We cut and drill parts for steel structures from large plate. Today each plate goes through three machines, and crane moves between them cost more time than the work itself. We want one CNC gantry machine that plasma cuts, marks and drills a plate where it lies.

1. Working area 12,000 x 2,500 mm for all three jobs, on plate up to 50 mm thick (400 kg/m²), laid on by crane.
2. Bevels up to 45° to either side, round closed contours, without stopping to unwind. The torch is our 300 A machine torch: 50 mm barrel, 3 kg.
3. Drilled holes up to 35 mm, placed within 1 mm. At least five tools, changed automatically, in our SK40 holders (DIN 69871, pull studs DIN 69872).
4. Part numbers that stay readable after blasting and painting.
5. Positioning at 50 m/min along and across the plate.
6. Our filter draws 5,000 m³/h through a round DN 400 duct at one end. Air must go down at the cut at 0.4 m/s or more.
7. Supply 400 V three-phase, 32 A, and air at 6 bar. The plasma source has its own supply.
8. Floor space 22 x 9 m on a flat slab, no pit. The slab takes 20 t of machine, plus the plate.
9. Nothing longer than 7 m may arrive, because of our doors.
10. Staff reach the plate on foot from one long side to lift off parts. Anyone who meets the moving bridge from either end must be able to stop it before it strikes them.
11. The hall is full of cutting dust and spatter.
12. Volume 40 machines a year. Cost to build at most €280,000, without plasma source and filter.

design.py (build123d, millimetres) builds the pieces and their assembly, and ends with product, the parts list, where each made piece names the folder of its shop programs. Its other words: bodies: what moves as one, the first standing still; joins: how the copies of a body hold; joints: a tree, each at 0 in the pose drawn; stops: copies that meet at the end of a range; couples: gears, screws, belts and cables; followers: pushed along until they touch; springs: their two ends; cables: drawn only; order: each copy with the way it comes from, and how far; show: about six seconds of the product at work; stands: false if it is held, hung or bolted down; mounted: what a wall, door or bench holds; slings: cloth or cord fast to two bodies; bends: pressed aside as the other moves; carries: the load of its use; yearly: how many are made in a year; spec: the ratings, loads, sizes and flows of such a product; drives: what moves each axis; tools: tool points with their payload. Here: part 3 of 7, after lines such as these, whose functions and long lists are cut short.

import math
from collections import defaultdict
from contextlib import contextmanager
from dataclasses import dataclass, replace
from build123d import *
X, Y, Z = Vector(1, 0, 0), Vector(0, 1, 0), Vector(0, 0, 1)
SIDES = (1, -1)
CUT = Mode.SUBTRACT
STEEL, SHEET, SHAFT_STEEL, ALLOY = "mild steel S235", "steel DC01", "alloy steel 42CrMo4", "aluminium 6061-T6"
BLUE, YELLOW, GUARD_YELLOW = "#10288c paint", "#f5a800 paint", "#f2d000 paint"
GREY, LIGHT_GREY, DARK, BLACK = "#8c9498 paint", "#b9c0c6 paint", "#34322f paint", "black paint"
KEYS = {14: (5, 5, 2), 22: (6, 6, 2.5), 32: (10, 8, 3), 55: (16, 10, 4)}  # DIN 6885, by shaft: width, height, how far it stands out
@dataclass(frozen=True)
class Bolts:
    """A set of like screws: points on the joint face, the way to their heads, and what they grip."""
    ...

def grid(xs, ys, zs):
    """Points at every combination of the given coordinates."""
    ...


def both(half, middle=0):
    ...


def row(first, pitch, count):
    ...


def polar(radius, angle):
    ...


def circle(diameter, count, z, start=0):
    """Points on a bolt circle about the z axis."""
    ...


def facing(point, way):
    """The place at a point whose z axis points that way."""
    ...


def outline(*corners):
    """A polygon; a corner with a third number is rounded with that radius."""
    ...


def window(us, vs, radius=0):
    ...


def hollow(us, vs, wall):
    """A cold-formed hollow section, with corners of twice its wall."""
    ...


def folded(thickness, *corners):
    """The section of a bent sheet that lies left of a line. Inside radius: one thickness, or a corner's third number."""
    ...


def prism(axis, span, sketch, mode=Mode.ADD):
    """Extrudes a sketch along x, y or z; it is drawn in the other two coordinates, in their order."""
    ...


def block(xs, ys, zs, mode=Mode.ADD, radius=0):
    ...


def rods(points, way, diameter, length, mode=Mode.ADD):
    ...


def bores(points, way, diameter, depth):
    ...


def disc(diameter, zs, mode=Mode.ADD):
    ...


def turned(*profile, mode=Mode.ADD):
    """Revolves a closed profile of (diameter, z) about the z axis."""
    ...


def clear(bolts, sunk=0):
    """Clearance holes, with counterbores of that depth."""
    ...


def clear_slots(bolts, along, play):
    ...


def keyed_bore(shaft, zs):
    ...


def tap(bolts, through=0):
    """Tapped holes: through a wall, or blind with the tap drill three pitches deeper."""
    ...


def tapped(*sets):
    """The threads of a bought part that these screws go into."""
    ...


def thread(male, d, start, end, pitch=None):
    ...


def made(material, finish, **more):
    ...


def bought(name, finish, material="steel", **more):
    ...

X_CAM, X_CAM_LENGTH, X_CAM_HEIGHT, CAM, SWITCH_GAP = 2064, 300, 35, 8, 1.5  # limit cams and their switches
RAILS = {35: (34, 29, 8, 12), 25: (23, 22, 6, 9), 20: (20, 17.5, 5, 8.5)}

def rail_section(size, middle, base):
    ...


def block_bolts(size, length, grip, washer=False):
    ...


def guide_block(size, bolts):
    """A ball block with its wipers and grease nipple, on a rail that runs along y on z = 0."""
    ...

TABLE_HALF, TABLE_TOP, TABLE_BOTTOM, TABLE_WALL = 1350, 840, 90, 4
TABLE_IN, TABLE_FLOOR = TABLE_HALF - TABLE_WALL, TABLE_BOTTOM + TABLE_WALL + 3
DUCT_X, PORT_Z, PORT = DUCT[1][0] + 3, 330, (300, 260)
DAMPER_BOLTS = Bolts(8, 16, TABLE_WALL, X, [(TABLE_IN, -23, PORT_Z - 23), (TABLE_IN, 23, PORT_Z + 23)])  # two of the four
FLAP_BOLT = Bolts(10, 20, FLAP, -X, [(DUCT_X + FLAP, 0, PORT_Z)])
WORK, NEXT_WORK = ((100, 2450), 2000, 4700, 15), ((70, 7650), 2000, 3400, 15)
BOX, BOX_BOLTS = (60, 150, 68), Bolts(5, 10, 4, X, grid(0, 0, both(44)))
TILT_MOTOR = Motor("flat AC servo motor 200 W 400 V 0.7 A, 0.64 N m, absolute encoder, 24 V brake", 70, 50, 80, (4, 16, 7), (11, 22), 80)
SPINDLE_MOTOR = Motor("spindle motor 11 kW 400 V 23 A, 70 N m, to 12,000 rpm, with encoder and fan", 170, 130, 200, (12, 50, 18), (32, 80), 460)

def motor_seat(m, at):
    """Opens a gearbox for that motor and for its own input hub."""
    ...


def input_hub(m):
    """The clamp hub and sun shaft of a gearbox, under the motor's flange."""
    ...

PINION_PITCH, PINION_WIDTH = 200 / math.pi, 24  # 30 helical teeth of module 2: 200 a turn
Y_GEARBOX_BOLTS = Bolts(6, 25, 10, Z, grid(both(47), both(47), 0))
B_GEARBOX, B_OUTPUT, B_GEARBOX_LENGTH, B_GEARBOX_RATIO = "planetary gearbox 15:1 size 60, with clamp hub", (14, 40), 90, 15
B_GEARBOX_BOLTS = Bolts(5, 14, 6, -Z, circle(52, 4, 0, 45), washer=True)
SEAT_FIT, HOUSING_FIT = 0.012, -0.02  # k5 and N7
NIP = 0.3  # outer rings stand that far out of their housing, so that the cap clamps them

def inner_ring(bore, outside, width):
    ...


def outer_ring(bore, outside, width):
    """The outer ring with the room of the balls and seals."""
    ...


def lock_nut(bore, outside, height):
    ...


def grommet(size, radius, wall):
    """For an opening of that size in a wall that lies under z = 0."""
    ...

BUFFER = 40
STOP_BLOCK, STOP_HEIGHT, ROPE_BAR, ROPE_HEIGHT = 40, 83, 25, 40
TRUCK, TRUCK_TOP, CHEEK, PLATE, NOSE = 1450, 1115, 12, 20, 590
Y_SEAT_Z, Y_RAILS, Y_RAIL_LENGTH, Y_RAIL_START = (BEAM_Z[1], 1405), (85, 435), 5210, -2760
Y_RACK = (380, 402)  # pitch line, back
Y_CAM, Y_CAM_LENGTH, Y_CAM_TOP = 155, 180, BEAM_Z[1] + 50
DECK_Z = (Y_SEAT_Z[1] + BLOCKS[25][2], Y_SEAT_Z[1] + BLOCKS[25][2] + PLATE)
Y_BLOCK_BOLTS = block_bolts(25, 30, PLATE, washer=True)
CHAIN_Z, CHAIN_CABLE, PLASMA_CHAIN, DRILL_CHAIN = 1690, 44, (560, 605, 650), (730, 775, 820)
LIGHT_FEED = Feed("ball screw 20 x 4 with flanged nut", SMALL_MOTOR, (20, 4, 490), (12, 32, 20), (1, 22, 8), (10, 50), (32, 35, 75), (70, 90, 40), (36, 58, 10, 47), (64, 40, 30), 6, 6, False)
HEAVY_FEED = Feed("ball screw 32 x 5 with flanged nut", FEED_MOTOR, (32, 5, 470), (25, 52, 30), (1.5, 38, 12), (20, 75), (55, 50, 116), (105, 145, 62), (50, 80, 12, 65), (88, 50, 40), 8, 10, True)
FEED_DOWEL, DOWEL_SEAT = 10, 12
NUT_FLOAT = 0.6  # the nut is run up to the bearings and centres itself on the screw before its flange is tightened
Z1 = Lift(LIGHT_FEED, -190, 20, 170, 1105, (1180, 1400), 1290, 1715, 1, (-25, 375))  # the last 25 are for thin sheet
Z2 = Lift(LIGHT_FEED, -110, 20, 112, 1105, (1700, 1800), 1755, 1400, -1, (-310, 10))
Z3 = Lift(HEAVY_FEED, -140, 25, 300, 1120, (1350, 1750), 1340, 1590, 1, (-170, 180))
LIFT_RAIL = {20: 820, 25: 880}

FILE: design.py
LIFT_RAIL_BOLTS = {20: Bolts(5, 20, 9, Z, grid(0, row(50, 60, 13), 0)), 25: Bolts(6, 25, 13, Z, grid(0, row(50, 60, 14), 0))}
LIFT_BLOCK_BOLTS = {20: block_bolts(20, 25, PLATE), 25: Y_BLOCK_BOLTS}
LIGHT_GUIDE, HEAVY_GUIDE = "linear guide size 20, rail and ball block", "linear guide size 25 with high preload, rail and ball block"


def lift_rail(size):
    with BuildPart() as part:
        prism("y", (0, LIFT_RAIL[size]), rail_section(size, 0, 0))
        clear(LIFT_RAIL_BOLTS[size], RAILS[size][3])
    return part.part


def ball_screw(f):
    (diameter, _, length), (journal, _, width) = f.screw, f.bearing
    with BuildPart() as part:
        disc(diameter, (-length, 0))
        disc(journal, (0, width + f.lock_nut[2] + 2))
        disc(f.end[0], (0, f.end[1]))
    return part.part


def screw_thread(f, male):
    return [thread(male, f.bearing[0], (0, 0, f.bearing[2] * male), (0, 0, (f.bearing[2] + 2) * male + f.lock_nut[2]), f.lock_nut[0])]


def ball_nut(f):
    (body, flange, thick, _), half = f.nut, f.bracket[1] / 2
    with BuildPart() as part:
        disc(body - 0.04, (-half, half + 4))
        disc(flange, (-half - thick, -half))
        disc(f.screw[0] + 0.08, (-half - thick, half + 4), CUT)
        clear(f.nut_bolts)
    return part.part


def coupling(f):
    diameter, low, high = f.coupling
    with BuildPart() as part:
        disc(diameter, (low, high))
        disc(f.end[0], (low, f.end[1] + 1), CUT)
        disc(f.motor.shaft[0], (f.end[1] + 1, high), CUT)
    return part.part


def dowel_holes(spots):
    """Reamed blind holes, which end in the drill's point."""
    for spot in spots:
        bores([spot], Y, FEED_DOWEL, DOWEL_SEAT + 3)
        with Locations(facing(Vector(spot) + Y * (DOWEL_SEAT + 3), Y)):
            Cone(FEED_DOWEL / 2, 0, 0.3 * FEED_DOWEL, align=(Align.CENTER, Align.CENTER, Align.MIN), mode=CUT)


def screw_housing(f):
    (side, height, chamber), (_, outside, width), (_, low, high) = f.housing, f.bearing, f.coupling
    hub = f.end[1] - low
    with BuildPart() as part:
        block(both(side / 2), both(side / 2), (NIP, height))
        disc(outside, (0, width), CUT)
        disc(outside - 6, (0, height), CUT)
        disc(chamber, (width + 6, height), CUT)
        disc(f.motor.pilot + 0.05, (height - 4, height), CUT)
        bores(grid(0, side / 2, (low + hub / 2, high - hub / 2)), -Y, 20, side / 2)  # to reach the clamp screw in each hub of the coupling
        for bolts in (f.housing_bolts, f.cap_bolts, f.motor.bolts.moved(Pos(0, 0, height))):
            tap(bolts)
        dowel_holes(f.housing_dowels)
    return part.part


def bearing_cap(f):
    with BuildPart() as part:
        block(both(f.housing[0] / 2 - 1), both(f.housing[0] / 2 - 1), (-f.cap, 0), radius=5)
        disc(f.bearing[1] - 6, (-f.cap, 0), CUT)
        clear(f.cap_bolts)
    return part.part


def nut_bracket(f):
    width, height, reach = f.bracket
    with BuildPart() as part:
        block(both(width / 2), (-f.axis - reach, width / 2), both(height / 2))
        disc(f.nut[0] + NUT_FLOAT, both(height / 2), CUT)
        tap(f.nut_bolts)
        tap(f.bracket_bolts)
        dowel_holes(f.bracket_dowels)
    return part.part


@bought(LIGHT_GUIDE, "steel", grams=1800)
def make_light_rail():
    return lift_rail(20)


@bought(LIGHT_GUIDE, "steel", grams=300, threads=tapped(LIFT_BLOCK_BOLTS[20]))
def make_light_block():
    return guide_block(20, LIFT_BLOCK_BOLTS[20])


@bought(HEAVY_GUIDE, "steel", grams=2800)
def make_heavy_rail():
    return lift_rail(25)


@bought(HEAVY_GUIDE, "steel", grams=520, threads=tapped(LIFT_BLOCK_BOLTS[25]))
def make_heavy_block():
    return guide_block(25, LIFT_BLOCK_BOLTS[25])


@bought(LIGHT_FEED.name, "steel", grams=1200, threads=screw_thread(LIGHT_FEED, True))
def make_light_screw():
    return ball_screw(LIGHT_FEED)


@bought(LIGHT_FEED.name, "steel", grams=400)
def make_light_nut():
    return ball_nut(LIGHT_FEED)


@bought(HEAVY_FEED.name, "steel", grams=3100, threads=screw_thread(HEAVY_FEED, True))
def make_heavy_screw():
    return ball_screw(HEAVY_FEED)


@bought(HEAVY_FEED.name, "steel", grams=800)
def make_heavy_nut():
    return ball_nut(HEAVY_FEED)


@bought("angular contact ball bearings 7201, matched pair", "steel", grams=25)
def make_light_inner_ring():
    return inner_ring(*LIGHT_FEED.bearing)


@bought("angular contact ball bearings 7201, matched pair", "steel", grams=50)
def make_light_outer_ring():
    return outer_ring(*LIGHT_FEED.bearing)


@bought("angular contact ball bearings 7205, matched pair", "steel", grams=90)
def make_heavy_inner_ring():
    return inner_ring(*HEAVY_FEED.bearing)


@bought("angular contact ball bearings 7205, matched pair", "steel", grams=170)
def make_heavy_outer_ring():
    return outer_ring(*HEAVY_FEED.bearing)


@bought("precision lock nut M12 x 1", "blackened steel", grams=16, threads=screw_thread(LIGHT_FEED, False))
def make_light_lock_nut():
    return lock_nut(LIGHT_FEED.bearing[0], *LIGHT_FEED.lock_nut[1:])


@bought("precision lock nut M25 x 1.5", "blackened steel", grams=60, threads=screw_thread(HEAVY_FEED, False))
def make_heavy_lock_nut():
    return lock_nut(HEAVY_FEED.bearing[0], *HEAVY_FEED.lock_nut[1:])


@bought("bellows coupling with clamp hubs 10 / 14", "aluminium", "aluminium", grams=70)
def make_light_coupling():
    return coupling(LIGHT_FEED)


@bought("bellows coupling with clamp hubs 20 / 19", "aluminium", "aluminium", grams=330)
def make_heavy_coupling():
    return coupling(HEAVY_FEED)


@made(ALLOY, "aluminium")
def make_light_screw_housing():
    return screw_housing(LIGHT_FEED)


@made(ALLOY, "aluminium")
def make_heavy_screw_housing():
    return screw_housing(HEAVY_FEED)


@made(STEEL, "zinc steel")
def make_light_bearing_cap():
    return bearing_cap(LIGHT_FEED)


@made(STEEL, "zinc steel")
def make_heavy_bearing_cap():
    return bearing_cap(HEAVY_FEED)


@made(ALLOY, "aluminium")
def make_light_nut_bracket():
    return nut_bracket(LIGHT_FEED)


@made(ALLOY, "aluminium")
def make_heavy_nut_bracket():
    return nut_bracket(HEAVY_FEED)


def column_bolts(lift, x, side=1):
    return Bolts(8, 25, SIDE, X * side, grid(side * x, lift.front + PLATE / 2, row(1190, 140, 6) if lift.feed.dowelled else row(1190, 350, 3)))


def column(lift, half, top):
    """The plate that carries a lift's rails, with the window for its nut."""
    width, height, _ = lift.feed.bracket
    with BuildPart() as part:
        block(both(half), (0, PLATE), (CARRIAGE_BOTTOM, top))
        prism("y", (0, PLATE), window(both(width / 2 + 3), (lift.nut + lift.span[0] - height / 2 - 6, lift.nut + lift.span[1] + height / 2 + 6), 6), CUT)
        clear(lift.feed.housing_bolts.moved(lift.at(lift.housing)))
        for spot in lift.dowels(lift.feed.housing_dowels, lift.housing):
            bores([spot], -Y, FEED_DOWEL, PLATE)
        for at in lift.rail_places:
            tap(LIFT_RAIL_BOLTS[lift.rail].moved(at), PLATE)
        for side in SIDES:
            tap(column_bolts(lift, half, side).moved(Pos(0, -lift.front, 0)))
    return part.part


def slide_plate(lift, half, zs):
    block(both(half), lift.slide, zs)
    clear(lift.feed.bracket_bolts.moved(lift.at(lift.nut)))
    for spot in lift.dowels(lift.feed.bracket_dowels, lift.nut):
        bores([spot], -Y, FEED_DOWEL, PLATE)
    for at in lift.block_places:
        clear(LIFT_BLOCK_BOLTS[lift.rail].moved(at))


# ================================================================ CARRIAGES
# x = 0 is the torch's or the spindle's axis.

PLASMA_X, DRILL_X, MARKER = -100, -2450, 510
PLASMA_PARK, DRILL_PARK = 2250, -2485
CARRIAGE_BOTTOM, CARRIAGE_GAP, DECK_END, SIDE = 1105, -15, 525, 12
PLASMA_HALF, DRILL_HALF, MARKER_HALF = 144, 203, 78  # between the side plates
NEAREST = MARKER + MARKER_HALF + SIDE + STOP_BLOCK + BUFFER + SIDE + PLASMA_HALF  # spindle to torch, at the buffer between them
PLASMA_REACH, DRILL_REACH = (DRILL_PARK + NEAREST, PLASMA_PARK), (DRILL_PARK, PLASMA_PARK - NEAREST)
Y_STOPS = (DRILL_PARK - DRILL_HALF - SIDE - BUFFER, PLASMA_PARK + PLASMA_HALF + SIDE + BUFFER)
ROPE_X = (Y_STOPS[0] - STOP_BLOCK - ROPE_BAR / 2, Y_STOPS[1] + STOP_BLOCK + ROPE_BAR / 2)
PLASMA_BLOCKS, DRILL_BLOCKS = both(90), (*both(165), MARKER)  # a pair by each of the drill's side plates, and one under the marker
Y_DRIVE = Pos(0, Y_RACK[0] - PINION_PITCH / 2, DECK_Z[1])
# The top edges of the side plates, from the front.
PLASMA_ROOF = [(Z1.front, 2180), (330, 2180), (440, 1900), (690, 1750)]
DRILL_ROOF = [(Z3.front, 2110), (130, 2080), (420, 1950), (560, 1830)]
MARKER_ROOF = [(-175, 1930), (-175, 1962), (-100, 1988), (150, 1988), (150, 1860)]
MARKER_TAIL = [(150, 1840), (400, 1815), (860, 1735), (860, 1640), (DECK_END, 1600)]
AIR_UNITS = (115, 250)
EYE_PLUGS = Bolts(10, 12, 0, X, grid(SIDE, (45, 430), 1490), washer=True)  # close the threads for the lifting eyes
LUBRICATOR = (320, 440, DECK_Z[1])  # between drill and marker, filled from behind
LUBRICATOR_BOLTS = Bolts(6, 16, 4, Z, grid(0, both(68), 0))
AIR_UNIT_BOLTS = Bolts(5, 12, 4, X, grid(SIDE, both(32), 1650))
CONDUIT_PORT, CONDUIT_PORT_SIZE, AIR_PORT, Z3_CHAIN, Z2_CHAIN = (0, 2130), 50, (120, 1840), (70, 215, -330), (95, -295)
# Switches in the decks look down on a cam at each end of the beam, and on the flag between the carriages
PLASMA_SWITCHES, DRILL_SWITCHES = both(110), (-160,)
Y_CAMS = (DRILL_PARK + DRILL_SWITCHES[0] + Y_CAM_LENGTH / 2 - 20, PLASMA_PARK + Y_CAM_LENGTH / 2)


def edge_bolts(line, k, shares, xs):
    """Screws that hold a 2 mm cover on the edges of plates, along the k-th straight of their outline."""
    a, b = Vector(0, *line[k]), Vector(0, *line[k + 1])
    return Bolts(5, 12, 2, X.cross(b - a).normalized(), [a + (b - a) * share + X * x for share in shares for x in xs], True)


def roof_bolts(line, k, xs):
    return edge_bolts(line, k, (0.2, 0.85), xs)


def side_plate(lift, top, roof, k):
    front = lift.front
    with BuildPart() as part:
        prism("x", (0, SIDE), outline((front, CARRIAGE_BOTTOM + 40), (front + 40, CARRIAGE_BOTTOM), (CARRIAGE_GAP, CARRIAGE_BOTTOM), (CARRIAGE_GAP, DECK_Z[1]), (DECK_END, DECK_Z[1]), *reversed(top)))
        tap(roof_bolts(roof, k, [SIDE / 2]))
        clear(column_bolts(lift, 0))
    return part.part


def rounded(line):
    return [line[0], *[(*c, 4) for c in line[1:-1]], line[-1]]


def chain_port(ys):
    prism("x", (0, SIDE), window((ys[0] - 25, ys[-1] + 25), both(26, CHAIN_Z), 20), CUT)
    tap(BOX_BOLTS.moved(Pos(SIDE, ys[1], CHAIN_Z)), SIDE)


def roof(line, half, k):
    with BuildPart() as part:
        prism("x", both(half + SIDE), folded(2, *rounded(line)))
        clear(roof_bolts(line, k, both(half + SIDE / 2)))
    return part.part


def port_plane(line, k, spot):
    """The top of the k-th straight of a roof, over that spot of the plan."""
    a, b = Vector(0, *line[k]), Vector(0, *line[k + 1])
    middle = a + (b - a) * ((spot[1] - a.Y) / (b.Y - a.Y)) + X * spot[0]
    return Plane(middle, x_dir=X, z_dir=X.cross(b - a)).offset(2)


# Openings for the torch lead and for the chains of Z3 and Z2: where, and how large.
PLASMA_PORT = (port_plane(PLASMA_ROOF, 2, (-30, PLASMA_CHAIN[0])), (70, 90))
DRILL_PORT = (port_plane(DRILL_ROOF, 1, Z3_CHAIN[:2]), (120, 90))
MARKER_PORT = (port_plane(MARKER_ROOF, 2, (0, Z2_CHAIN[0])), (90, 56))
PORT_CORNER = 10


def roof_port(plane, size):
    extrude(plane * window(both(size[0] / 2), both(size[1] / 2), PORT_CORNER), 4, both=True, mode=CUT)


@bought("rubber grommet 70 x 90", "black rubber", "rubber", grams=18)
def make_plasma_grommet():
    return grommet(PLASMA_PORT[1], PORT_CORNER, 2)


@bought("rubber grommet 120 x 90", "black rubber", "rubber", grams=23)
def make_drill_grommet():
    return grommet(DRILL_PORT[1], PORT_CORNER, 2)


@bought("rubber grommet 90 x 56", "black rubber", "rubber", grams=16)
def make_marker_grommet():
    return grommet(MARKER_PORT[1], PORT_CORNER, 2)


def carriage_deck(xs, blocks, switches):
    with BuildPart() as part:
        block(xs, (CARRIAGE_GAP, DECK_END), DECK_Z)
        bores([Y_DRIVE.position], -Z, 71, PLATE)  # with play, to set the mesh
        bores(grid(switches, Y_CAM, DECK_Z[0]), Z, 8, PLATE)
        tap(Y_GEARBOX_BOLTS.moved(Y_DRIVE), PLATE)
        for at in y_block_places(blocks):
            clear(Y_BLOCK_BOLTS.moved(at))
    return part.part


def y_block_places(xs):
    return [Pos(x, y, Y_SEAT_Z[1]) * Rot(0, 0, 90) for x in xs for y in Y_RAILS]


@made(STEEL, YELLOW)
def make_plasma_deck():
    return carriage_deck(both(PLASMA_HALF + SIDE), PLASMA_BLOCKS, PLASMA_SWITCHES)


@made(STEEL, YELLOW)
def make_drill_deck():
    with BuildPart() as part:
        add(carriage_deck((-DRILL_HALF - SIDE, MARKER + MARKER_HALF + SIDE), DRILL_BLOCKS, DRILL_SWITCHES))
        tap(LUBRICATOR_BOLTS.moved(Pos(LUBRICATOR)), PLATE)
    return part.part


@bought("minimum-quantity lubricator 1 l for oil mist, with 24 V valve", "#c8ccd0 plastic", "aluminium", grams=2400)
def make_lubricator():
    with BuildPart() as part:
        block(both(25), both(78), (0, LUBRICATOR_BOLTS.grip), radius=6)
        block(both(50), both(55), (0, 70), radius=6)
        disc(96, (70, 215))
        disc(40, (215, 230))
        clear(LUBRICATOR_BOLTS)
    return part.part


@made(STEEL, BLACK)
def make_carriage_flag():
    """Reaches under the plasma carriage, whose switch sees it 100 before the buffer."""
    root, tip, low = MARKER + MARKER_HALF + SIDE, NEAREST - 8, Y_CAM_TOP - 22
    with BuildPart() as part:
        prism("y", both(CAM / 2, Y_CAM), outline((root - 70, low, 5), (tip, low, 5), (tip, Y_CAM_TOP), (root - 5, Y_CAM_TOP), (root - 15, DECK_Z[0]), (root - 70, DECK_Z[0])))
    return part.part


@made(STEEL, YELLOW)
def make_plasma_side():
    with BuildPart() as part:
        add(side_plate(Z1, [*rounded(PLASMA_ROOF), (PLASMA_ROOF[-1][0], 1630), (DECK_END, 1590)], PLASMA_ROOF, 0))
        chain_port(PLASMA_CHAIN)
        bores([(0, *CONDUIT_PORT)], X, CONDUIT_PORT_SIZE, SIDE)  # for the conduit to the head
    return part.part


@bought("rubber grommet 50", "black rubber", "rubber", grams=12)
def make_side_grommet():
    return grommet([CONDUIT_PORT_SIZE], 0, SIDE)


@made(STEEL, YELLOW)
def make_drill_side():
    return side_plate(Z3, [*rounded(DRILL_ROOF), (DRILL_ROOF[-1][0], 1600)], DRILL_ROOF, 0)


@made(STEEL, YELLOW)
def make_marker_side():
    with BuildPart() as part:
        add(side_plate(Z2, [(Z2.front, MARKER_ROOF[0][1]), *rounded(MARKER_ROOF), *MARKER_TAIL], MARKER_ROOF, 2))
        chain_port(DRILL_CHAIN)
        bores([(0, *AIR_PORT)], X, 18, SIDE)  # for the air hoses
        tap(EYE_PLUGS, SIDE)
        for y in AIR_UNITS:
            tap(AIR_UNIT_BOLTS.moved(Pos(0, y, 0)), SIDE)
    return part.part


@made(STEEL, YELLOW)
def make_plasma_column():
    return column(Z1, PLASMA_HALF, PLASMA_ROOF[0][1] - 1)


@made(STEEL, YELLOW)
def make_drill_column():
    return column(Z3, DRILL_HALF, DRILL_ROOF[0][1] - 4)


@made(STEEL, YELLOW)
def make_marker_column():
    return column(Z2, MARKER_HALF, MARKER_ROOF[0][1])


@made(SHEET, YELLOW)
def make_plasma_roof():
    with BuildPart() as part:
        add(roof(PLASMA_ROOF, PLASMA_HALF, 0))
        roof_port(*PLASMA_PORT)
    return part.part


@made(SHEET, YELLOW)
def make_drill_roof():
    with BuildPart() as part:
        add(roof(DRILL_ROOF, DRILL_HALF, 0))
        roof_port(*DRILL_PORT)
    return part.part


@made(SHEET, YELLOW)
def make_marker_roof():
    with BuildPart() as part:
        add(roof(MARKER_ROOF, MARKER_HALF, 2))
        roof_port(*MARKER_PORT)
    return part.part


GAS_Y, GAS_Z = (70, 410), (2290, 2480)
GAS_BOLTS = Bolts(6, 12, 3, -Z, grid(both(45), (110, 280), GAS_Z[0]))


@made(SHEET, YELLOW)
def make_gas_stand():
    foot = PLASMA_ROOF[0][1] + 2
    with BuildPart() as part:
        prism("y", (GAS_Y[0], 320), folded(3, (85, foot), (85, GAS_Z[0]), (-85, GAS_Z[0]), (-85, foot)))
        clear(GAS_BOLTS)
    return part.part


@bought("plasma gas console with igniter, 24 V", "#1c2228 paint", grams=9000, threads=tapped(GAS_BOLTS))
def make_gas_console():
    with BuildPart() as part:
        block(both(90), GAS_Y, GAS_Z, radius=6)
        rods(grid(90, row(130, 70, 4), (2340, 2420)), X, 22, 28)  # gas and coolant couplings
        tap(GAS_BOLTS)
    return part.part


@bought("air filter and regulator G1/4", "#c8ccd0 plastic", "aluminium", grams=380)
def make_air_unit():
    with BuildPart() as part:
        block((SIDE, SIDE + 4), both(42), both(12, 1650))
        block((SIDE, SIDE + 50), both(22), both(22, 1650), radius=4)
        rods([(SIDE + 27, 0, 1505)], Z, 36, 130)
        rods([(SIDE + 27, 0, 1650)], Z, 30, 75)
        clear(AIR_UNIT_BOLTS)
    return part.part

# ================================================================ PLASMA HEAD

TORCH_Y, PIVOT_Z = -683, TABLE_TOP + WORK[3]
SWIVEL_POSE, AXLE_POSE, AXLE_RANGE, AXLE_LEAN = 186, -100, 125, 30  # the axle's range tilts the torch 52 degrees
Z1_FRONT = Z1.front + Z1.slide[0]
SHIELD_Z, Z1_TOP = (1027, 1431), 2280
SHIELD_BOLTS = [Bolts(5, 12, 1.5, X * s, grid(s * PLASMA_HALF, Z1_FRONT + PLATE / 2, (1070, 1390)), True) for s in SIDES]
BRACKET_Z, BASE_Z, BRACKET = (1440, 1715), (1695, 1715), 15
BRACKET_BOLTS = Bolts(10, 30, BRACKET, -Y, grid(both(95), Z1_FRONT, (1475, 1640)))
BOOM_BOLTS = Bolts(8, 20, 6, -Y, grid(0, Z1_FRONT, (2190, 2250)))
HOOD_BACK, HOOD_FRONT, HOOD_RADIUS, HOOD_Z = (150, Z1_FRONT - BRACKET), (281, -913), 220, (BASE_Z[0], 1955, 2120)
HOOD_FLARE = Vector(HOOD_FRONT[0] - HOOD_BACK[0], HOOD_FRONT[1] - HOOD_BACK[1]).normalized()
SKIN, CAP_WALL, RIM, GLUE = 1.5, 2.5, 2, 0.1  # caps and panes are held by a bead of elastic polyurethane
B_BEARING, B_SEATS, B_HOUSING, B_FLANGE = (120, 150, 16), (1700, 1814), 176, 220
B_HOUSING_BOLTS = Bolts(8, 30, 15, Z, circle(198, 6, BASE_Z[1]))
BARREL_Z, BARREL_BORE, BARREL_END, PILOT_PLAY, PINION_HUB = (1690, 2003), 80, 100, 0.2, (30, 12)
BARREL_THREAD, BARREL_RELIEF = (B_SEATS[1] + B_BEARING[2], B_SEATS[1] + B_BEARING[2] + 22), 117
GEAR_Z = (2000, 2000 + PLATE)
DISC_BOLTS = Bolts(8, 35, PLATE, -Z, circle(100, 6, BARREL_Z[0], 30))
GEAR_BOLTS = Bolts(5, 25, GEAR_Z[1] - BARREL_Z[1], Z, circle(90, 8, BARREL_Z[1]))
GEAR_MODULE, GEAR_TEETH, PINION_TEETH, BACKLASH = 2, 120, 30, 0.1
B_CENTRES, STAND_TOP = GEAR_MODULE * (GEAR_TEETH + PINION_TEETH) / 2, 1980
STAND_HALF, STAND_Y, STAND_LEG = 72, (B_CENTRES - 36, B_CENTRES + 40), 12
B_DRIVE = Pos(0, B_CENTRES, STAND_TOP) * Rot(0, 180, 0)
SLIP_RING, SLIP_RING_SIZE, SLIP_RING_Z = "through-bore slip ring 100 x 185, 12 ways, 400 V 5 A", 185, 1900
SLIP_COLLAR, SLIP_COLLAR_Z = BARREL_END + 16, (BARREL_THREAD[1], BARREL_THREAD[1] + 14)
SLIP_SET_SCREW = (0, -SLIP_COLLAR / 2, sum(SLIP_COLLAR_Z) / 2)
SLIP_RING_BOLT = Bolts(5, 10, 4, Z, [(42, 128, STAND_TOP + 6)])


def hood_corners(inset=0):
    """The hood's plan, from the left rear corner round the front."""
    back = HOOD_BACK[0] + inset / HOOD_FLARE.Y
    front = (back - HOOD_FLARE.X / HOOD_FLARE.Y * (HOOD_BACK[1] - HOOD_FRONT[1] - inset), HOOD_FRONT[1] + inset)
    return [(-back, HOOD_BACK[1]), (-front[0], front[1], HOOD_RADIUS - inset), (*front, HOOD_RADIUS - inset), (back, HOOD_BACK[1])]


def hood_bolts(s):
    start = Vector(hood_corners(SKIN)[-1])
    return Bolts(5, 12, SKIN, Vector(-s * HOOD_FLARE.Y, HOOD_FLARE.X), [(s * p.X, p.Y, sum(BASE_Z) / 2) for p in (start + HOOD_FLARE * 50, start + HOOD_FLARE * 330)], True)


@made(ALLOY, YELLOW)
def make_plasma_slide():
    with BuildPart() as part:
        slide_plate(Z1, PLASMA_HALF, (SHIELD_Z[0] + 5, Z1_TOP))
        for bolts in (BRACKET_BOLTS, BOOM_BOLTS):
            tap(bolts.moved(Pos(0, -Z1.front, 0)), PLATE)
        for bolts in SHIELD_BOLTS:
            tap(bolts.moved(Pos(0, -Z1.front, 0)))
    return part.part


@made("stainless steel 304", "stainless steel")
def make_glare_shield():
    half, back, front = PLASMA_HALF + SKIN, Z1_FRONT + PLATE, Z1_FRONT - 12
    with BuildPart() as part:
        prism("z", SHIELD_Z, folded(SKIN, (-half, back), (-half, front), (half, front), (half, back)))
        for bolts in SHIELD_BOLTS:
            clear(bolts)
    return part.part


@made(STEEL, YELLOW)
def make_bracket_back():
    with BuildPart() as part:
        prism("y", (Z1_FRONT - BRACKET, Z1_FRONT), window(both(PLASMA_HALF), BRACKET_Z))
        prism("y", (Z1_FRONT - BRACKET, Z1_FRONT), window(both(25), (1510, 1660), 12), CUT)
        clear(BRACKET_BOLTS)
    return part.part


@made(STEEL, YELLOW)
def make_bracket_gusset():
    back = Z1_FRONT - BRACKET
    with BuildPart() as part:
        prism("x", both(5), outline((back, BRACKET_Z[0] + 5), (back - 45, BRACKET_Z[0] + 5), (back - 70, 1590, 200), (back - 175, BASE_Z[0]), (back, BASE_Z[0])))
    return part.part


@made(STEEL, YELLOW)
def make_rotator_base():
    with BuildPart() as part:
        prism("z", BASE_Z, outline(*hood_corners(SKIN)))
        bores([(0, TORCH_Y, BASE_Z[0])], Z, B_HOUSING + PILOT_PLAY, PLATE)
        tap(B_HOUSING_BOLTS.moved(Pos(0, TORCH_Y, 0)), PLATE)
        for s in SIDES:
            tap(hood_bolts(s))
    return part.part


@made(STEEL, YELLOW)
def make_stand_leg():
    with BuildPart() as part:
        block(both(STAND_LEG / 2), STAND_Y, (BASE_Z[1], STAND_TOP))
    return part.part


@made(STEEL, YELLOW)
def make_motor_stand():
    top = STAND_TOP + 6
    with BuildPart() as part:
        block(both(STAND_HALF), STAND_Y, (STAND_TOP, top))
        bores([B_DRIVE.position], Z, 37, 6)
        block(both(8), (B_CENTRES, STAND_Y[1]), (STAND_TOP, top), CUT)  # lets the shaft in
        clear_slots(B_GEARBOX_BOLTS.moved(B_DRIVE), Y, 1)  # to set the backlash
        tap(SLIP_RING_BOLT, 6)
    return part.part


@made(ALLOY, "aluminium")
def make_swivel_housing():
    (_, seat, width), (low, high), flange = B_BEARING, B_SEATS, (BASE_Z[1], BASE_Z[1] + 15)
    with BuildPart() as part:
        disc(B_HOUSING, (low, high + width))
        disc(B_FLANGE, flange)
        disc(seat - 8, (low, high), CUT)
        for z in B_SEATS:
            disc(seat + HOUSING_FIT, (z, z + width), CUT)
        clear(B_HOUSING_BOLTS)
    return part.part


@bought("sealed thin-section ball bearing 61824", "steel", grams=220)
def make_swivel_inner_ring():
    return inner_ring(*B_BEARING)


@bought("sealed thin-section ball bearing 61824", "steel", grams=340)
def make_swivel_outer_ring():
    return outer_ring(*B_BEARING)


@made(SHAFT_STEEL, "steel", threads=[thread(True, B_BEARING[0], (0, 0, BARREL_THREAD[0] + 4), (0, 0, BARREL_THREAD[1]), 2)])
def make_swivel_barrel():
    (low, high), (relief, top), seat, end = BARREL_Z, BARREL_THREAD, B_BEARING[0] + SEAT_FIT, BARREL_END - 0.05
    fit = B_SEATS[0] + B_BEARING[2]  # above the lower bearing the rings slide, so that the nut draws them onto the spacer
    screwed = [(B_BEARING[0], relief), (BARREL_RELIEF, relief), (BARREL_RELIEF, relief + 4), (B_BEARING[0], relief + 4), (B_BEARING[0], top - 1.5), (BARREL_RELIEF, top)]
    with BuildPart() as part:
        turned((BARREL_BORE, low), (129, low), (129, B_SEATS[0]), (seat, B_SEATS[0]), (seat, fit), (B_BEARING[0], fit + 1), *screwed, (end, top), (end, high - 0.5), (end - 1, high), (BARREL_BORE, high))
        tap(DISC_BOLTS)
        tap(GEAR_BOLTS)
        bores([(0, 0, SLIP_RING_Z)], X, 22, seat)  # for the leads from the slip ring
    return part.part


def inner_spacer(bearing, zs, wall):
    """Between two inner rings, as long as the housing's shoulders are apart; the shaft centres it."""
    with BuildPart() as part:
        disc(bearing[0] + 2 * wall, zs)
        disc(bearing[0] + 0.05, zs, CUT)
    return part.part


@made(STEEL, "steel")
def make_swivel_spacer():
    return inner_spacer(B_BEARING, (B_SEATS[0] + B_BEARING[2], B_SEATS[1]), 4)


@bought("lock nut M120 x 2 with locking screw", "blackened steel", grams=770, threads=[thread(False, B_BEARING[0], (0, 0, 0), (0, 0, 20), 2)])
def make_swivel_lock_nut():
    with BuildPart() as part:
        add(lock_nut(B_BEARING[0], 145, 20))
        turned((135, 0), (150, 0), (150, 2), (135, 2), mode=CUT)  # its face bears on the inner ring alone
    return part.part


@bought(SLIP_RING, "aluminium", "aluminium", grams=3000)
def make_slip_ring_stator():
    with BuildPart() as part:
        disc(SLIP_RING_SIZE, (SLIP_COLLAR_Z[1] + 1, STAND_TOP + 10))
        block(both(9, SLIP_RING_BOLT.points[0][0]), (70, 137), (STAND_TOP + 6, STAND_TOP + 10))  # torque arm
        disc(BARREL_END + 10.1, BARREL_Z, CUT)
        clear(SLIP_RING_BOLT)
    return part.part


@bought(SLIP_RING, "brass", "brass", grams=1300, threads=[thread(False, 5, SLIP_SET_SCREW, Vector(SLIP_SET_SCREW) + Y * 8)])
def make_slip_ring_rotor():
    with BuildPart() as part:
        disc(BARREL_END + 10, (SLIP_COLLAR_Z[0], STAND_TOP + 12))
        disc(SLIP_COLLAR, SLIP_COLLAR_Z)
        disc(BARREL_END, BARREL_Z, CUT)
        bores([SLIP_SET_SCREW], Y, 5, 10)
    return part.part


def gear_outline(teeth):
    """Involute teeth of 20 degrees, one of them on +x."""
    pitch = GEAR_MODULE * teeth / 2
    base, root, tip = pitch * math.cos(math.radians(20)), pitch - 1.25 * GEAR_MODULE, pitch + GEAR_MODULE

    def involute(radius):
        angle = math.acos(min(base / radius, 1))
        return math.tan(angle) - angle

    def flank(radius, k, side):
        half = (math.pi * GEAR_MODULE / 2 - BACKLASH) / (2 * pitch) + involute(pitch) - involute(radius)
        return polar(radius, 360 * k / teeth + side * math.degrees(half))

    start = max(base, root + 0.3)
    with BuildLine() as tooth:
        for side in SIDES:
            Line(flank(root, 0, side), flank(start, 0, side))
            ThreePointArc(flank(start, 0, side), flank(pitch, 0, side), flank(tip, 0, side))
        Line(flank(tip, 0, -1), flank(tip, 0, 1))
        Line(flank(root, 0, 1), flank(root, 1, -1))
    return Face(Wire([edge.rotate(Axis.Z, 360 * k / teeth) for k in range(teeth) for edge in tooth.edges()]))


@made(SHAFT_STEEL, "steel")
def make_swivel_gear():
    with BuildPart() as part:
        prism("z", GEAR_Z, gear_outline(GEAR_TEETH))
        disc(BARREL_BORE, GEAR_Z, CUT)
        disc(BARREL_END, BARREL_Z, CUT)  # centres it on the barrel
        clear(GEAR_BOLTS)
    return part.part


@made(SHAFT_STEEL, "steel")
def make_swivel_pinion():
    with BuildPart() as part:
        prism("z", (0, PLATE), gear_outline(PINION_TEETH))
        disc(PINION_HUB[0], (-PINION_HUB[1], 0))
        keyed_bore(B_OUTPUT[0], (-PINION_HUB[1], PLATE))
        bores([(0, 0, -PINION_HUB[1] / 2)], -Y, 5, PINION_HUB[0])  # for the set screw
    return part.part


@made(SHEET, YELLOW)
def make_hood_band():
    with BuildPart() as part:
        prism("z", HOOD_Z[:2], folded(SKIN, *[(*c[:2], HOOD_RADIUS - SKIN) for c in hood_corners()]))
        for s in SIDES:
            clear(hood_bolts(s))
    return part.part


def cap_plan(corners, inset, back, radius=25):
    """A cap's plan at one height: the corners of its band, with the rear ones rounded and drawn in."""
    (left, _), *front, (right, rear) = corners(inset)
    return outline((left, rear - back, radius), *front, (right, rear - back, radius))


def cap_rim(corners, z):
    with BuildPart() as part:
        prism("z", (z, z + RIM), cap_plan(corners, 0, 2))
        prism("z", (z, z + RIM), cap_plan(corners, 18, 20), CUT)
    return part.part


def cap_body(corners, zs, draw, wall=0):
    """The outside of a cap, or with a wall the room under it."""
    (low, high), side = zs, wall * math.hypot(1, draw / (zs[1] - zs[0]))
    top = draw * (1 - wall / (high - low))
    with BuildPart() as part:
        loft([Pos(0, 0, z) * cap_plan(corners, 1 + inset, 3 + inset, 25 - wall) for z, inset in ((low, side), (high - wall, side + top))], ruled=True)
        fillet(part.faces().sort_by(Axis.Z)[-1].edges(), 12 - wall)
    return part.part


HOOD_CAP = (hood_corners, (HOOD_Z[1] + RIM + GLUE, HOOD_Z[2]), 58)
HOOD_PORTS = [((0, TORCH_Y), 70), ((45, TORCH_Y + 110), 56)]


@bought("rubber grommet 70", "black rubber", "rubber", grams=12)
def make_lead_grommet():
    return grommet([HOOD_PORTS[0][1]], 0, CAP_WALL)


@bought("rubber grommet 56", "black rubber", "rubber", grams=10)
def make_conduit_grommet():
    return grommet([HOOD_PORTS[1][1]], 0, CAP_WALL)


@made(SHEET, YELLOW)
def make_hood_rim():
    return cap_rim(hood_corners, HOOD_Z[1])


@made("ABS", YELLOW)
def make_hood_cap():
    with BuildPart() as part:
        add(cap_body(*HOOD_CAP))
        add(cap_body(*HOOD_CAP, CAP_WALL), mode=CUT)
        for spot, diameter in HOOD_PORTS:
            bores([(*spot, HOOD_Z[2])], -Z, diameter, 2 * CAP_WALL)
    return part.part


@made(STEEL, YELLOW)
def make_lead_boom():
    with BuildPart() as part:
        prism("x", both(30), folded(6, (Z1_FRONT, 2160), (Z1_FRONT, 2400, 110), (TORCH_Y + 45, 2400, 70), (TORCH_Y + 45, 2300)))
        clear(BOOM_BOLTS)
    return part.part


# ---------------------------------------------------------------- arm and torch holder
# From the pivot at the plate's surface, with the arm toward +x and the torch upright.
# The torch's sleeve is not guided: a spring holds its flange on a flat seat, where a pilot 2 long centres it. A push along the torch
# lifts it; 80 N across the nozzle, from any side, tip it over the seat's edge, by up to 28 mm, with 35 N m at most on the A bearing.
# Either way the flange's rim leaves one of two opposite switches, and afterwards the sleeve springs back into its seat.

DISC, DISC_Z = 370, (BARREL_Z[0] - PLATE - PIVOT_Z, BARREL_Z[0] - PIVOT_Z)
ARM_HALF, ARM_SIDE = 80, 8
AXLE = Rot(0, AXLE_LEAN, 0)
OUTPUT_FACE, AXLE_PLATE, WAVE_TOP, AXLE_SEAT, TILT_RATIO = 350, (372, 387), 430, 70, 100  # along the axle
WAVE_GEAR = "strain wave gear 100:1 size 20 with crossed-roller output bearing and clamp hub"
WAVE_BOLTS = Bolts(5, 25, 15, -Z, circle(84, 6, AXLE_PLATE[1]))
OUTPUT_BOLTS = Bolts(6, 16, 8, -Z, circle(40, 4, OUTPUT_FACE, 45))
TILT_MOTOR_SEAT = Pos(0, 0, WAVE_TOP) * Rot(0, 0, 90)
# A dowel in the holder's bracket meets one of two in the axle plate, 4 degrees past each end of the range
TILT_STOP_RADIUS, TILT_STOP_ANGLE, TILT_PIN_GAP = 65, 180 - AXLE_RANGE - 13, 4
TILT_STOPS = [(*polar(TILT_STOP_RADIUS, s * TILT_STOP_ANGLE), AXLE_PLATE[1]) for s in SIDES]
TILT_PIN = AXLE * Plane((-TILT_STOP_RADIUS, 0, OUTPUT_FACE), z_dir=-Z).location
HOLDER, HOLDER_Z, LID = 70, (208, 348), 8
LEDGE = HOLDER_Z[0]  # the lid closes the holder from below, and is the sleeve's seat
HOLDER_BOLTS = Bolts(8, 20, 8, X, grid(HOLDER, both(55), (234, 264)))
SPATTER_BOLTS = Bolts(4, 8, 2, -X, grid(-HOLDER, both(60), both(43, sum(HOLDER_Z) / 2)), True)
LID_BOLTS = Bolts(5, 16, LID, -Z, grid(both(58), both(58), LEDGE))
TORCH, TORCH_TOP, STAND_OFF, FLOAT, TIP = 50, 430, 8, 16, 8  # the sleeve lifts by FLOAT, and tips by TIP degrees
TORCH_BEARING, SLEEVE, SLEEVE_Z, SLEEVE_PILOT = (TORCH, 65, 7), 74, (195, 265), 84
SLEEVE_SEAT, SLEEVE_FLANGE, RIM_Z = 104, 112, (LEDGE + 6, LEDGE + 11)
CHAMBER, SPRING_POCKET, HOLDER_MOUTH = (SLEEVE_FLANGE + 6, RIM_Z[1] + FLOAT), (106, 320), 92  # across, and up to
SPRING_WIRE, SPRING_OUTSIDE, SPRING_COILS, SPRING_FREE = 7, 104, 4, 147  # 6.5 N a mm: 300 N hold the torch against the pull of its lead
SPRING_FITTED = SPRING_POCKET[1] - RIM_Z[1]
ARM_PORT_SIZE, AXLE_PORT = 30, 66
CRASH_SWITCHES = grid(0, both(SLEEVE_FLANGE / 2 + 2), RIM_Z[0] + 2)  # in series; each drops out when the rim before it has risen by 2


def on_axle(across, along):
    p = (AXLE * Pos(across, 0, along)).position
    return (p.X, p.Z)


ARM_BACK = [on_axle(85, AXLE_PLATE[0]), (335, 395, 60), (310, 625, 200), (200, DISC_Z[0])]
ARM_FRONT = [(68, DISC_Z[0]), (108, 650, 150), on_axle(-80, AXLE_PLATE[0])]
ARM_FACE = Vector(ARM_FRONT[1][0], 0, ARM_FRONT[1][1]), Vector(ARM_FRONT[2][0], 0, ARM_FRONT[2][1] + 22)
ARM_PORT = Plane(ARM_FACE[0] + (ARM_FACE[1] - ARM_FACE[0]) * 0.54, x_dir=Y, z_dir=Y.cross(ARM_FACE[1] - ARM_FACE[0]))


def arm_bolts(ys):
    a, b = (Vector(x, 0, z) for x, z, _ in ARM_BACK[1:3])
    return Bolts(4, 12, 2, Y.cross(b - a).normalized(), [a + (b - a) * share + Y * y for share in (0.22, 0.68) for y in ys], True)


ARM_METAL = "aluminium 5052-H32"


@made(ARM_METAL, YELLOW)
def make_swivel_disc():
    with BuildPart() as part:
        disc(DISC, DISC_Z)
        disc(BARREL_BORE, DISC_Z, CUT)
        clear(DISC_BOLTS.moved(Pos(0, 0, -PIVOT_Z)))
    return part.part


@made(ARM_METAL, YELLOW)
def make_arm_side():
    with BuildPart() as part:
        prism("y", both(ARM_SIDE / 2), outline(*ARM_FRONT, *ARM_BACK))
        tap(arm_bolts([0]))
    return part.part


@made(ARM_METAL, YELLOW)
def make_arm_front():
    (top_x, top_z), knee, _ = ARM_FRONT
    with BuildPart() as part:
        prism("y", both(ARM_HALF - ARM_SIDE), folded(3, (top_x + 0.5, top_z - 2), knee, (ARM_FACE[1].X, ARM_FACE[1].Z)))
        bores([ARM_PORT.origin], -ARM_PORT.z_dir, ARM_PORT_SIZE, 3)  # for the leads of motor and crash switch
    return part.part


@bought("rubber grommet 30", "black rubber", "rubber", grams=5)
def make_arm_grommet():
    return grommet([ARM_PORT_SIZE], 0, 3)


@made(ARM_METAL, YELLOW)
def make_arm_cover():
    a, b = Vector(ARM_BACK[-1]), Vector(ARM_BACK[-2][:2])
    with BuildPart() as part:
        prism("y", both(ARM_HALF), folded(2, tuple(a + (b - a).normalized() * 3)[:2], *ARM_BACK[-2::-1]))
        clear(arm_bolts(both(ARM_HALF - ARM_SIDE / 2)))
    return part.part


@made(ALLOY, YELLOW)
def make_axle_plate():
    with BuildPart() as part:
        block((-78, 80), both(ARM_HALF - ARM_SIDE), AXLE_PLATE)
        disc(AXLE_SEAT, AXLE_PLATE, CUT)
        bores([(AXLE_PORT, 0, AXLE_PLATE[0])], Z, 9, AXLE_PLATE[1] - AXLE_PLATE[0])  # for the crash switch's lead
        bores(TILT_STOPS, -Z, FEED_DOWEL, AXLE_PLATE[1] - AXLE_PLATE[0])
        clear(WAVE_BOLTS)
    return part.part


@bought(WAVE_GEAR, BLACK, grams=900, threads=tapped(WAVE_BOLTS, TILT_MOTOR.bolts.moved(TILT_MOTOR_SEAT)))
def make_circular_spline():
    with BuildPart() as part:
        disc(96, (AXLE_PLATE[1], WAVE_TOP))
        disc(AXLE_SEAT - 0.05, (OUTPUT_FACE + 6, AXLE_PLATE[1]))
        disc(56.1, (OUTPUT_FACE, WAVE_TOP - TILT_MOTOR.shaft[1] - 10.5), CUT)
        motor_seat(TILT_MOTOR, TILT_MOTOR_SEAT)
        tap(WAVE_BOLTS)
    return part.part


@bought(WAVE_GEAR, "steel", grams=450, threads=tapped(OUTPUT_BOLTS))
def make_flexspline():
    with BuildPart() as part:
        disc(56, (OUTPUT_FACE, WAVE_TOP - TILT_MOTOR.shaft[1] - 10.6))
        tap(OUTPUT_BOLTS)
    return part.part


@bought(WAVE_GEAR, "steel", grams=80)
def make_wave_generator():
    return input_hub(TILT_MOTOR)


@made(STEEL, BLACK)
def make_holder_bracket():
    peak = (OUTPUT_FACE - HOLDER * math.sin(math.radians(AXLE_LEAN))) / math.cos(math.radians(AXLE_LEAN))
    with BuildPart() as part:
        prism("y", both(HOLDER), folded(8, on_axle(36, OUTPUT_FACE), (HOLDER, peak, 12), (HOLDER, HOLDER_Z[0] + 5)))
        clear(OUTPUT_BOLTS.moved(AXLE))
        bores([TILT_PIN.position], Plane(TILT_PIN).z_dir, FEED_DOWEL, OUTPUT_BOLTS.grip)
        clear(HOLDER_BOLTS)
    return part.part


@made(ALLOY, BLACK, threads=[thread(False, 8, *grid(0, (s * CHAMBER[0] / 2, s * HOLDER), CRASH_SWITCHES[0][2]), 1) for s in SIDES])
def make_torch_holder():
    with BuildPart() as part:
        block(both(HOLDER), both(HOLDER), HOLDER_Z)
        for diameter, top in (CHAMBER, SPRING_POCKET, (HOLDER_MOUTH, HOLDER_Z[1])):
            disc(diameter, (LEDGE, top), CUT)
        bores([(0, -HOLDER, CRASH_SWITCHES[0][2])], Y, 8, 2 * HOLDER)
        tap(HOLDER_BOLTS)
        tap(LID_BOLTS)
        tap(SPATTER_BOLTS)
    return part.part


@made(SHEET, BLACK)
def make_spatter_plate():
    with BuildPart() as part:
        prism("x", (-HOLDER - SPATTER_BOLTS.grip, -HOLDER), window(both(HOLDER), HOLDER_Z, 3))
        clear(SPATTER_BOLTS)
    return part.part


@made(STEEL, "blackened steel")
def make_holder_lid():
    zs = (LEDGE - LID, LEDGE)
    with BuildPart() as part:
        block(both(HOLDER - 1), both(HOLDER - 1), zs, radius=6)
        disc(SLEEVE_PILOT, zs, CUT)
        clear(LID_BOLTS)
    return part.part


@bought("silicone diaphragm boot 92 x 50", "black rubber", "silicone", grams=25)
def make_torch_boot():
    """Keeps dust out of the holder; its lip lies on the torch without gripping, so that the torch turns freely."""
    top, plug = HOLDER_Z[1], HOLDER_MOUTH + 0.05
    with BuildPart() as part:
        turned((plug, top - 6), (plug, top), (100, top), (100, top + 2), (84, top + 10), (TORCH, top + 16), (TORCH, top + 14.5), (83, top + 8.5), (plug - 4, top + 3), (plug - 4, top - 6))
    return part.part


@made("stainless steel 303", "stainless steel")
def make_torch_sleeve():
    (low, high), (_, seat, width), (under, over) = SLEEVE_Z, TORCH_BEARING, RIM_Z
    pilot, boss = SLEEVE_PILOT - 0.05, SPRING_OUTSIDE - 2 * SPRING_WIRE - 1
    lead_in = [(SLEEVE, low), (SLEEVE, low + 2), (pilot, LEDGE - 2), (pilot, LEDGE)]
    flange = [(SLEEVE_SEAT, LEDGE), (SLEEVE_SEAT, under), (SLEEVE_FLANGE, under), (SLEEVE_FLANGE, over), (boss, over), (boss, over + 4), (SLEEVE, over + 4)]
    with BuildPart() as part:
        turned(*lead_in, *flange, (SLEEVE, high), (seat - 5, high), (seat - 5, low))
        disc(seat + HOUSING_FIT, (low, low + width), CUT)
        disc(seat + HOUSING_FIT, (high - width, high), CUT)
    return part.part


@made("stainless steel 303", "stainless steel")
def make_torch_spacer():
    return inner_spacer(TORCH_BEARING, (SLEEVE_Z[0] + TORCH_BEARING[2], SLEEVE_Z[1] - TORCH_BEARING[2]), 2.5)


@made("spring steel", "steel")
def make_float_spring():
    with BuildPart() as part:
        disc(SPRING_OUTSIDE, (0, SPRING_FITTED))
        disc(SPRING_OUTSIDE - 2 * SPRING_WIRE, (0, SPRING_FITTED), CUT)
    return part.part


@bought("sealed thin-section ball bearing 61810", "steel", grams=20)
def make_torch_inner_ring():
    return inner_ring(*TORCH_BEARING)


@bought("sealed thin-section ball bearing 61810", "steel", grams=32)
def make_torch_outer_ring():
    return outer_ring(*TORCH_BEARING)


@bought("plasma machine torch 300 A with bevel consumables", "brass", "brass", grams=2600)
def make_torch():
    collar = SLEEVE_Z[1]
    with BuildPart() as part:
        nozzle = [(0, STAND_OFF), (7, STAND_OFF), (36, 48), (46, 60), (46, 100), (TORCH, 104)]
        turned(*nozzle, (TORCH, collar), (TORCH + 4, collar), (TORCH + 4, collar + 10), (TORCH, collar + 10), (TORCH, TORCH_TOP), (0, TORCH_TOP))
        for z in row(116, 15, 4):  # the grip's grooves
            turned((TORCH, z), (TORCH - 3, z + 1.5), (TORCH, z + 3), mode=CUT)
    return part.part


@bought("clamp collar 50", "blackened steel", grams=120)
def make_torch_collar():
    with BuildPart() as part:
        turned((TORCH, -14), (68, -14), (68, -2), (TORCH + 4, -2), (TORCH + 4, 0), (TORCH, 0))
    return part.part


# ================================================================ MARKER
# x = 0 is the marker's axis.

Z2_FRONT = Z2.front + Z2.slide[0]
Z2_SLIDE_Z, BELLOWS_Z, MARKER_Z = (1620, 1850), (1195, 1620), (1190, 1210, 1505)
MARKER_ARM_Y, MARKER_Y, MARKER_CASE, MARKER_PIN = (Z2_FRONT - 60, Z2_FRONT), -305, 80, 60
MARKER_ENTRY = ((76, 60), 8)
MARKER_LINE = [(-390, MARKER_Z[0]), (-390, 1335), (-345, MARKER_Z[2]), (MARKER_ARM_Y[0] - 1, MARKER_Z[2])]
MARKER_BOLTS = Bolts(6, 30, PLATE, -Z, grid(both(40), both(30, MARKER_Y), MARKER_Z[1]))
CASE_BOLTS = [Bolts(5, 12, 2, X * s, grid(s * (MARKER_CASE - 2), (-360, -250), 1200), True) for s in SIDES]


@made(STEEL, YELLOW)
def make_marker_slide():
    with BuildPart() as part:
        slide_plate(Z2, MARKER_HALF, Z2_SLIDE_Z)
    return part.part


@made(STEEL, YELLOW)
def make_marker_arm():
    with BuildPart() as part:
        prism("z", (MARKER_Z[1], Z2_SLIDE_Z[0] + 50), hollow(both(50), MARKER_ARM_Y, 3))
    return part.part


@made(STEEL, BLACK)
def make_marker_base():
    with BuildPart() as part:
        block(both(MARKER_CASE - 2), (MARKER_LINE[0][0] + 1, Z2_FRONT - 1), MARKER_Z[:2])
        bores([(0, MARKER_Y, MARKER_Z[0])], Z, 40, PLATE)
        clear(MARKER_BOLTS)
        for bolts in CASE_BOLTS:
            tap(bolts)
    return part.part


@bought("dot peen marking head 24 V 2 A", "aluminium", "aluminium", grams=3400, threads=tapped(MARKER_BOLTS))
def make_marking_head():
    with BuildPart() as part:
        block(both(55), both(42, MARKER_Y), (MARKER_Z[1], MARKER_Z[1] + 190), radius=6)
        rods([(0, MARKER_Y, MARKER_Z[1])], -Z, 24, 34)
        rods([(0, MARKER_Y, MARKER_Z[1])], -Z, 5, MARKER_PIN)
        tap(MARKER_BOLTS)
    return part.part


@made(SHEET, YELLOW)
def make_marker_front():
    (width, length), corner = MARKER_ENTRY
    with BuildPart() as part:
        prism("x", both(MARKER_CASE - 2), folded(2, *[(*c, 4) for c in MARKER_LINE]))
        block(both(width / 2), both(length / 2, Z2_CHAIN[1]), both(5, MARKER_Z[2]), CUT, corner)  # the Z2 chain comes in here
    return part.part


@bought("rubber grommet 76 x 60", "black rubber", "rubber", grams=15)
def make_marker_case_grommet():
    return grommet(*MARKER_ENTRY, 2)


@made(SHEET, YELLOW)
def make_marker_cheek():
    with BuildPart() as part:
        edge = [(y - 2, z + 2 * (z > MARKER_Z[0])) for y, z in MARKER_LINE[:-1]]
        prism("x", both(1), outline(*edge, (MARKER_ARM_Y[0], MARKER_Z[2] + 2), (MARKER_ARM_Y[0], 1330), (Z2_FRONT - 2, 1330), (Z2_FRONT - 2, MARKER_Z[0])))
        clear(CASE_BOLTS[0].moved(Pos(1 - MARKER_CASE, 0, 0)))
    return part.part


def bellows_section(inset, cloth=1):
    half, front, back = MARKER_HALF - inset, Z2_FRONT + 2 + inset, Z2.front - 1
    return outline((-half, back), (-half, front), (half, front), (half, back), (half - cloth, back), (half - cloth, front + cloth), (cloth - half, front + cloth), (cloth - half, back))


@bought("folding way cover of coated fabric", "black fabric", "fabric", grams=130)
def make_bellows():
    folds = 17
    heights = row(BELLOWS_Z[0], (BELLOWS_Z[1] - BELLOWS_Z[0]) / (2 * folds), 2 * folds + 1)
    with BuildPart() as part:
        loft([Pos(0, 0, z) * bellows_section(9 * (k % 2)) for k, z in enumerate(heights)], ruled=True)
    return part.part


@made(STEEL, YELLOW)
def make_bellows_shelf():
    with BuildPart() as part:
        block(both(MARKER_HALF), (Z2_FRONT + 2, Z2.front), (BELLOWS_Z[0] - 6, BELLOWS_Z[0]))
        for x in both(Z2.gauge / 2):
            block(both(12, x), (Z2.front - 20, Z2.front), (BELLOWS_Z[0] - 6, BELLOWS_Z[0]), CUT)
    return part.part


@made(SHEET, BLACK)
def make_marker_cuff():
    half = MARKER_HALF
    with BuildPart() as part:
        prism("z", (Z2_SLIDE_Z[1] + 14, MARKER_ROOF[0][1] - 1), folded(2, (-half, Z2.front), (-half, Z2_FRONT), (half, Z2_FRONT), (half, Z2.front)))
    return part.part


# ================================================================ DRILL HEAD

SPINDLE_Y, BELT_CENTRES, GAUGE_Z = -560, 241.5, 1120
SPINDLE_MOTOR_Y = SPINDLE_Y + BELT_CENTRES
Z3_FRONT, Z3_SLIDE_Z = Z3.front + Z3.slide[0], (1160, 2025)
WEB_X, QUILL_SHELF, MOTOR_SHELF, LUG_Z = 106, (1230, 1250), (1580, 1600), (1410, 1430)
SPINDLE_BEARING, QUILL, QUILL_Z, QUILL_FLANGE = (60, 95, 18), 150, (1155, 1455), 195  # the flange passes the next tool's pull stud
SPOT_FACE = (QUILL_FLANGE + 2, 5)  # for that flange: across, deep
SPINDLE_SEATS = (QUILL_Z[0], QUILL_Z[0] + SPINDLE_BEARING[2], QUILL_Z[1] - SPINDLE_BEARING[2])
QUILL_BOLTS = Bolts(10, 35, PLATE, -Z, circle(176, 6, QUILL_SHELF[0], 30))
QUILL_CAP_BOLTS = Bolts(6, 25, 12, -Z, circle(124, 6, QUILL_Z[0]))
SPINDLE_END, SPINDLE_TOP, SPINDLE_BORE, SPINDLE_RELIEF, SPINDLE_THREAD = 55, 1560, 17, 57, (QUILL_Z[1], QUILL_Z[1] + 22)
FRONT_FIT = SPINDLE_SEATS[1] + SPINDLE_BEARING[2]  # the press seat ends here; above it the rings slide
GRIPPER_BORE, GRIPPER_Z, SPRING_BORE = (25, GAUGE_Z + 125), (GAUGE_Z + 83, GAUGE_Z + 122), (32, SPINDLE_TOP - 180)  # across, and where the bore ends
FINGER_ROOM, RELEASE, RELEASE_GAP = (31, GAUGE_Z + 70, GAUGE_Z + 82), 6, 3  # pushed down by RELEASE, the gripper's fingers open into this room
DISC_STACK, DRAWBAR_TOP = (31.5, 150), SPINDLE_TOP + RELEASE + 5
ENCODER_Z, ENCODER_BOLTS = (1488, 1498), Bolts(4, 16, 6, Z, grid(61, both(16), QUILL_Z[1]))
PULLEYS, BELT_Z, BELT, BELT_PLAY = (182, 70), (1505, 1555), 5, (-20, 4)  # the motor slides in to take the belt over its flanges, and out to tension it
DRIVE_KEY = (16, 16, 8)  # DIN 2079: width, height, how deep it lies in the nose
DRIVE_KEY_BOLTS = Bolts(6, 20, 9.5, -Z, grid(both(33), 0, GAUGE_Z + DRIVE_KEY[2]))
PULLEY_KEY_Z, PULLEY_KEY_FLOOR = (1507, 1552), SPINDLE_END / 2 + KEYS[SPINDLE_END][2] - KEYS[SPINDLE_END][1]
NUT_BAR, TENSION_LUG_Y = (25, 15), (-445, -430)
TENSION_SCREW = Bolts(10, 55, 55, -Y, [(0, SPINDLE_MOTOR_Y - SPINDLE_MOTOR.flange / 2, MOTOR_SHELF[1] + 11)])
SPINDLE_MOTOR_SEAT = Pos(0, SPINDLE_MOTOR_Y, MOTOR_SHELF[1])
RELEASE_BOLTS = Bolts(8, 25, 12, Z, circle(130, 4, MOTOR_SHELF[1], 45))
HOLD_DOWN_X, HOLD_DOWN_Y = 155, -645  # beside the spindle, clear of the tool rack
HOLD_DOWN = Pos(HOLD_DOWN_X, HOLD_DOWN_Y, LUG_Z[0]) * Rot(0, -90, 0) * Pos(-TABLE_IN, 0, -PORT_Z)  # the dampers' cylinder, upright
HOLD_DOWN_BOLTS = replace(DAMPER_BOLTS, length=30, grip=PLATE).moved(HOLD_DOWN)
FOOT_BOLT = replace(FLAP_BOLT, length=25, grip=8).moved(HOLD_DOWN)
NOZZLE = Vector(62, SPINDLE_Y - 14, Vector(FOOT_BOLT.points[0]).Z)  # on the hold-down's foot
NOZZLE_BOLTS = Bolts(5, 25, 15, Z, [NOZZLE + X * x for x in (28, 42)])
SHROUD_HALF, SHROUD_FRONT, SHROUD_BACK, SHROUD_RADIUS, SHROUD_Z = 225, -830, Z3_FRONT + PLATE - 1, 175, (1150, 2030, 2225)
GUARD_GAP, GUARD_BACK, CHIP_GUARD_Z, PANE = 30, -355, (1068, 1160, 1470), 2
CHIP_SCREEN_HEM = 1040  # clears a plate of 50 when the drill is through
SHROUD_BOLTS = [Bolts(5, 12, SKIN, X * s, grid(s * (SHROUD_HALF - SKIN), Z3_FRONT + PLATE / 2 - 1, (1200, 1850, 1990)), True) for s in SIDES]
D_WINDOW, SIDE_WINDOW, FRONT_WINDOW = ((-645, -445), (1617, 1824)), ((-650, -425), (1180, 1362)), (24, (1261, 1434))
PANE_BOLTS = [Bolts(5, 12, SKIN + PANE, X * s, grid(s * (SHROUD_HALF + GUARD_GAP - SKIN - PANE), (-630, -400), (1155, 1390)), True) for s in SIDES]


def shroud_corners(inset=0, back=SHROUD_BACK):
    half, front, radius = SHROUD_HALF - inset, SHROUD_FRONT + inset, SHROUD_RADIUS - inset
    return [(-half, back), (-half, front, radius), (half, front, radius), (half, back)]


def shroud_section(inset, thickness, back):
    return folded(thickness, *[(*c[:2], SHROUD_RADIUS - inset - thickness) for c in shroud_corners(inset, back)])


@made(STEEL, YELLOW)
def make_drill_slide():
    with BuildPart() as part:
        slide_plate(Z3, SHROUD_HALF - SKIN, Z3_SLIDE_Z)
        for bolts in SHROUD_BOLTS:
            tap(bolts.moved(Pos(0, -Z3.front, 0)))
    return part.part


@made(STEEL, YELLOW)
def make_drill_web():
    with BuildPart() as part:
        prism("x", (0, SIDE), outline((Z3_FRONT, QUILL_SHELF[0] - 40), (-420, QUILL_SHELF[0]), (-660, QUILL_SHELF[0]), (-695, LUG_Z[0] - 20), (-695, LUG_Z[1] + 10), (-650, MOTOR_SHELF[1]), (-420, MOTOR_SHELF[1]), (Z3_FRONT, 1700)))
        prism("x", (0, SIDE), window((-600, -260), (1300, 1530), 50), CUT)
    return part.part


@made(STEEL, YELLOW)
def make_quill_shelf():
    """It is bored and spot faced on the welded frame, square to the slide."""
    (across, deep), (seat, top) = SPOT_FACE, QUILL_SHELF
    with BuildPart() as part:
        block(both(WEB_X), (-665, Z3_FRONT), (seat - deep, top))
        bores([(0, SPINDLE_Y, seat)], -Z, across, deep)
        bores([(0, SPINDLE_Y, seat)], Z, QUILL + PILOT_PLAY, PLATE)
        tap(QUILL_BOLTS.moved(Pos(0, SPINDLE_Y, 0)), PLATE)
    return part.part
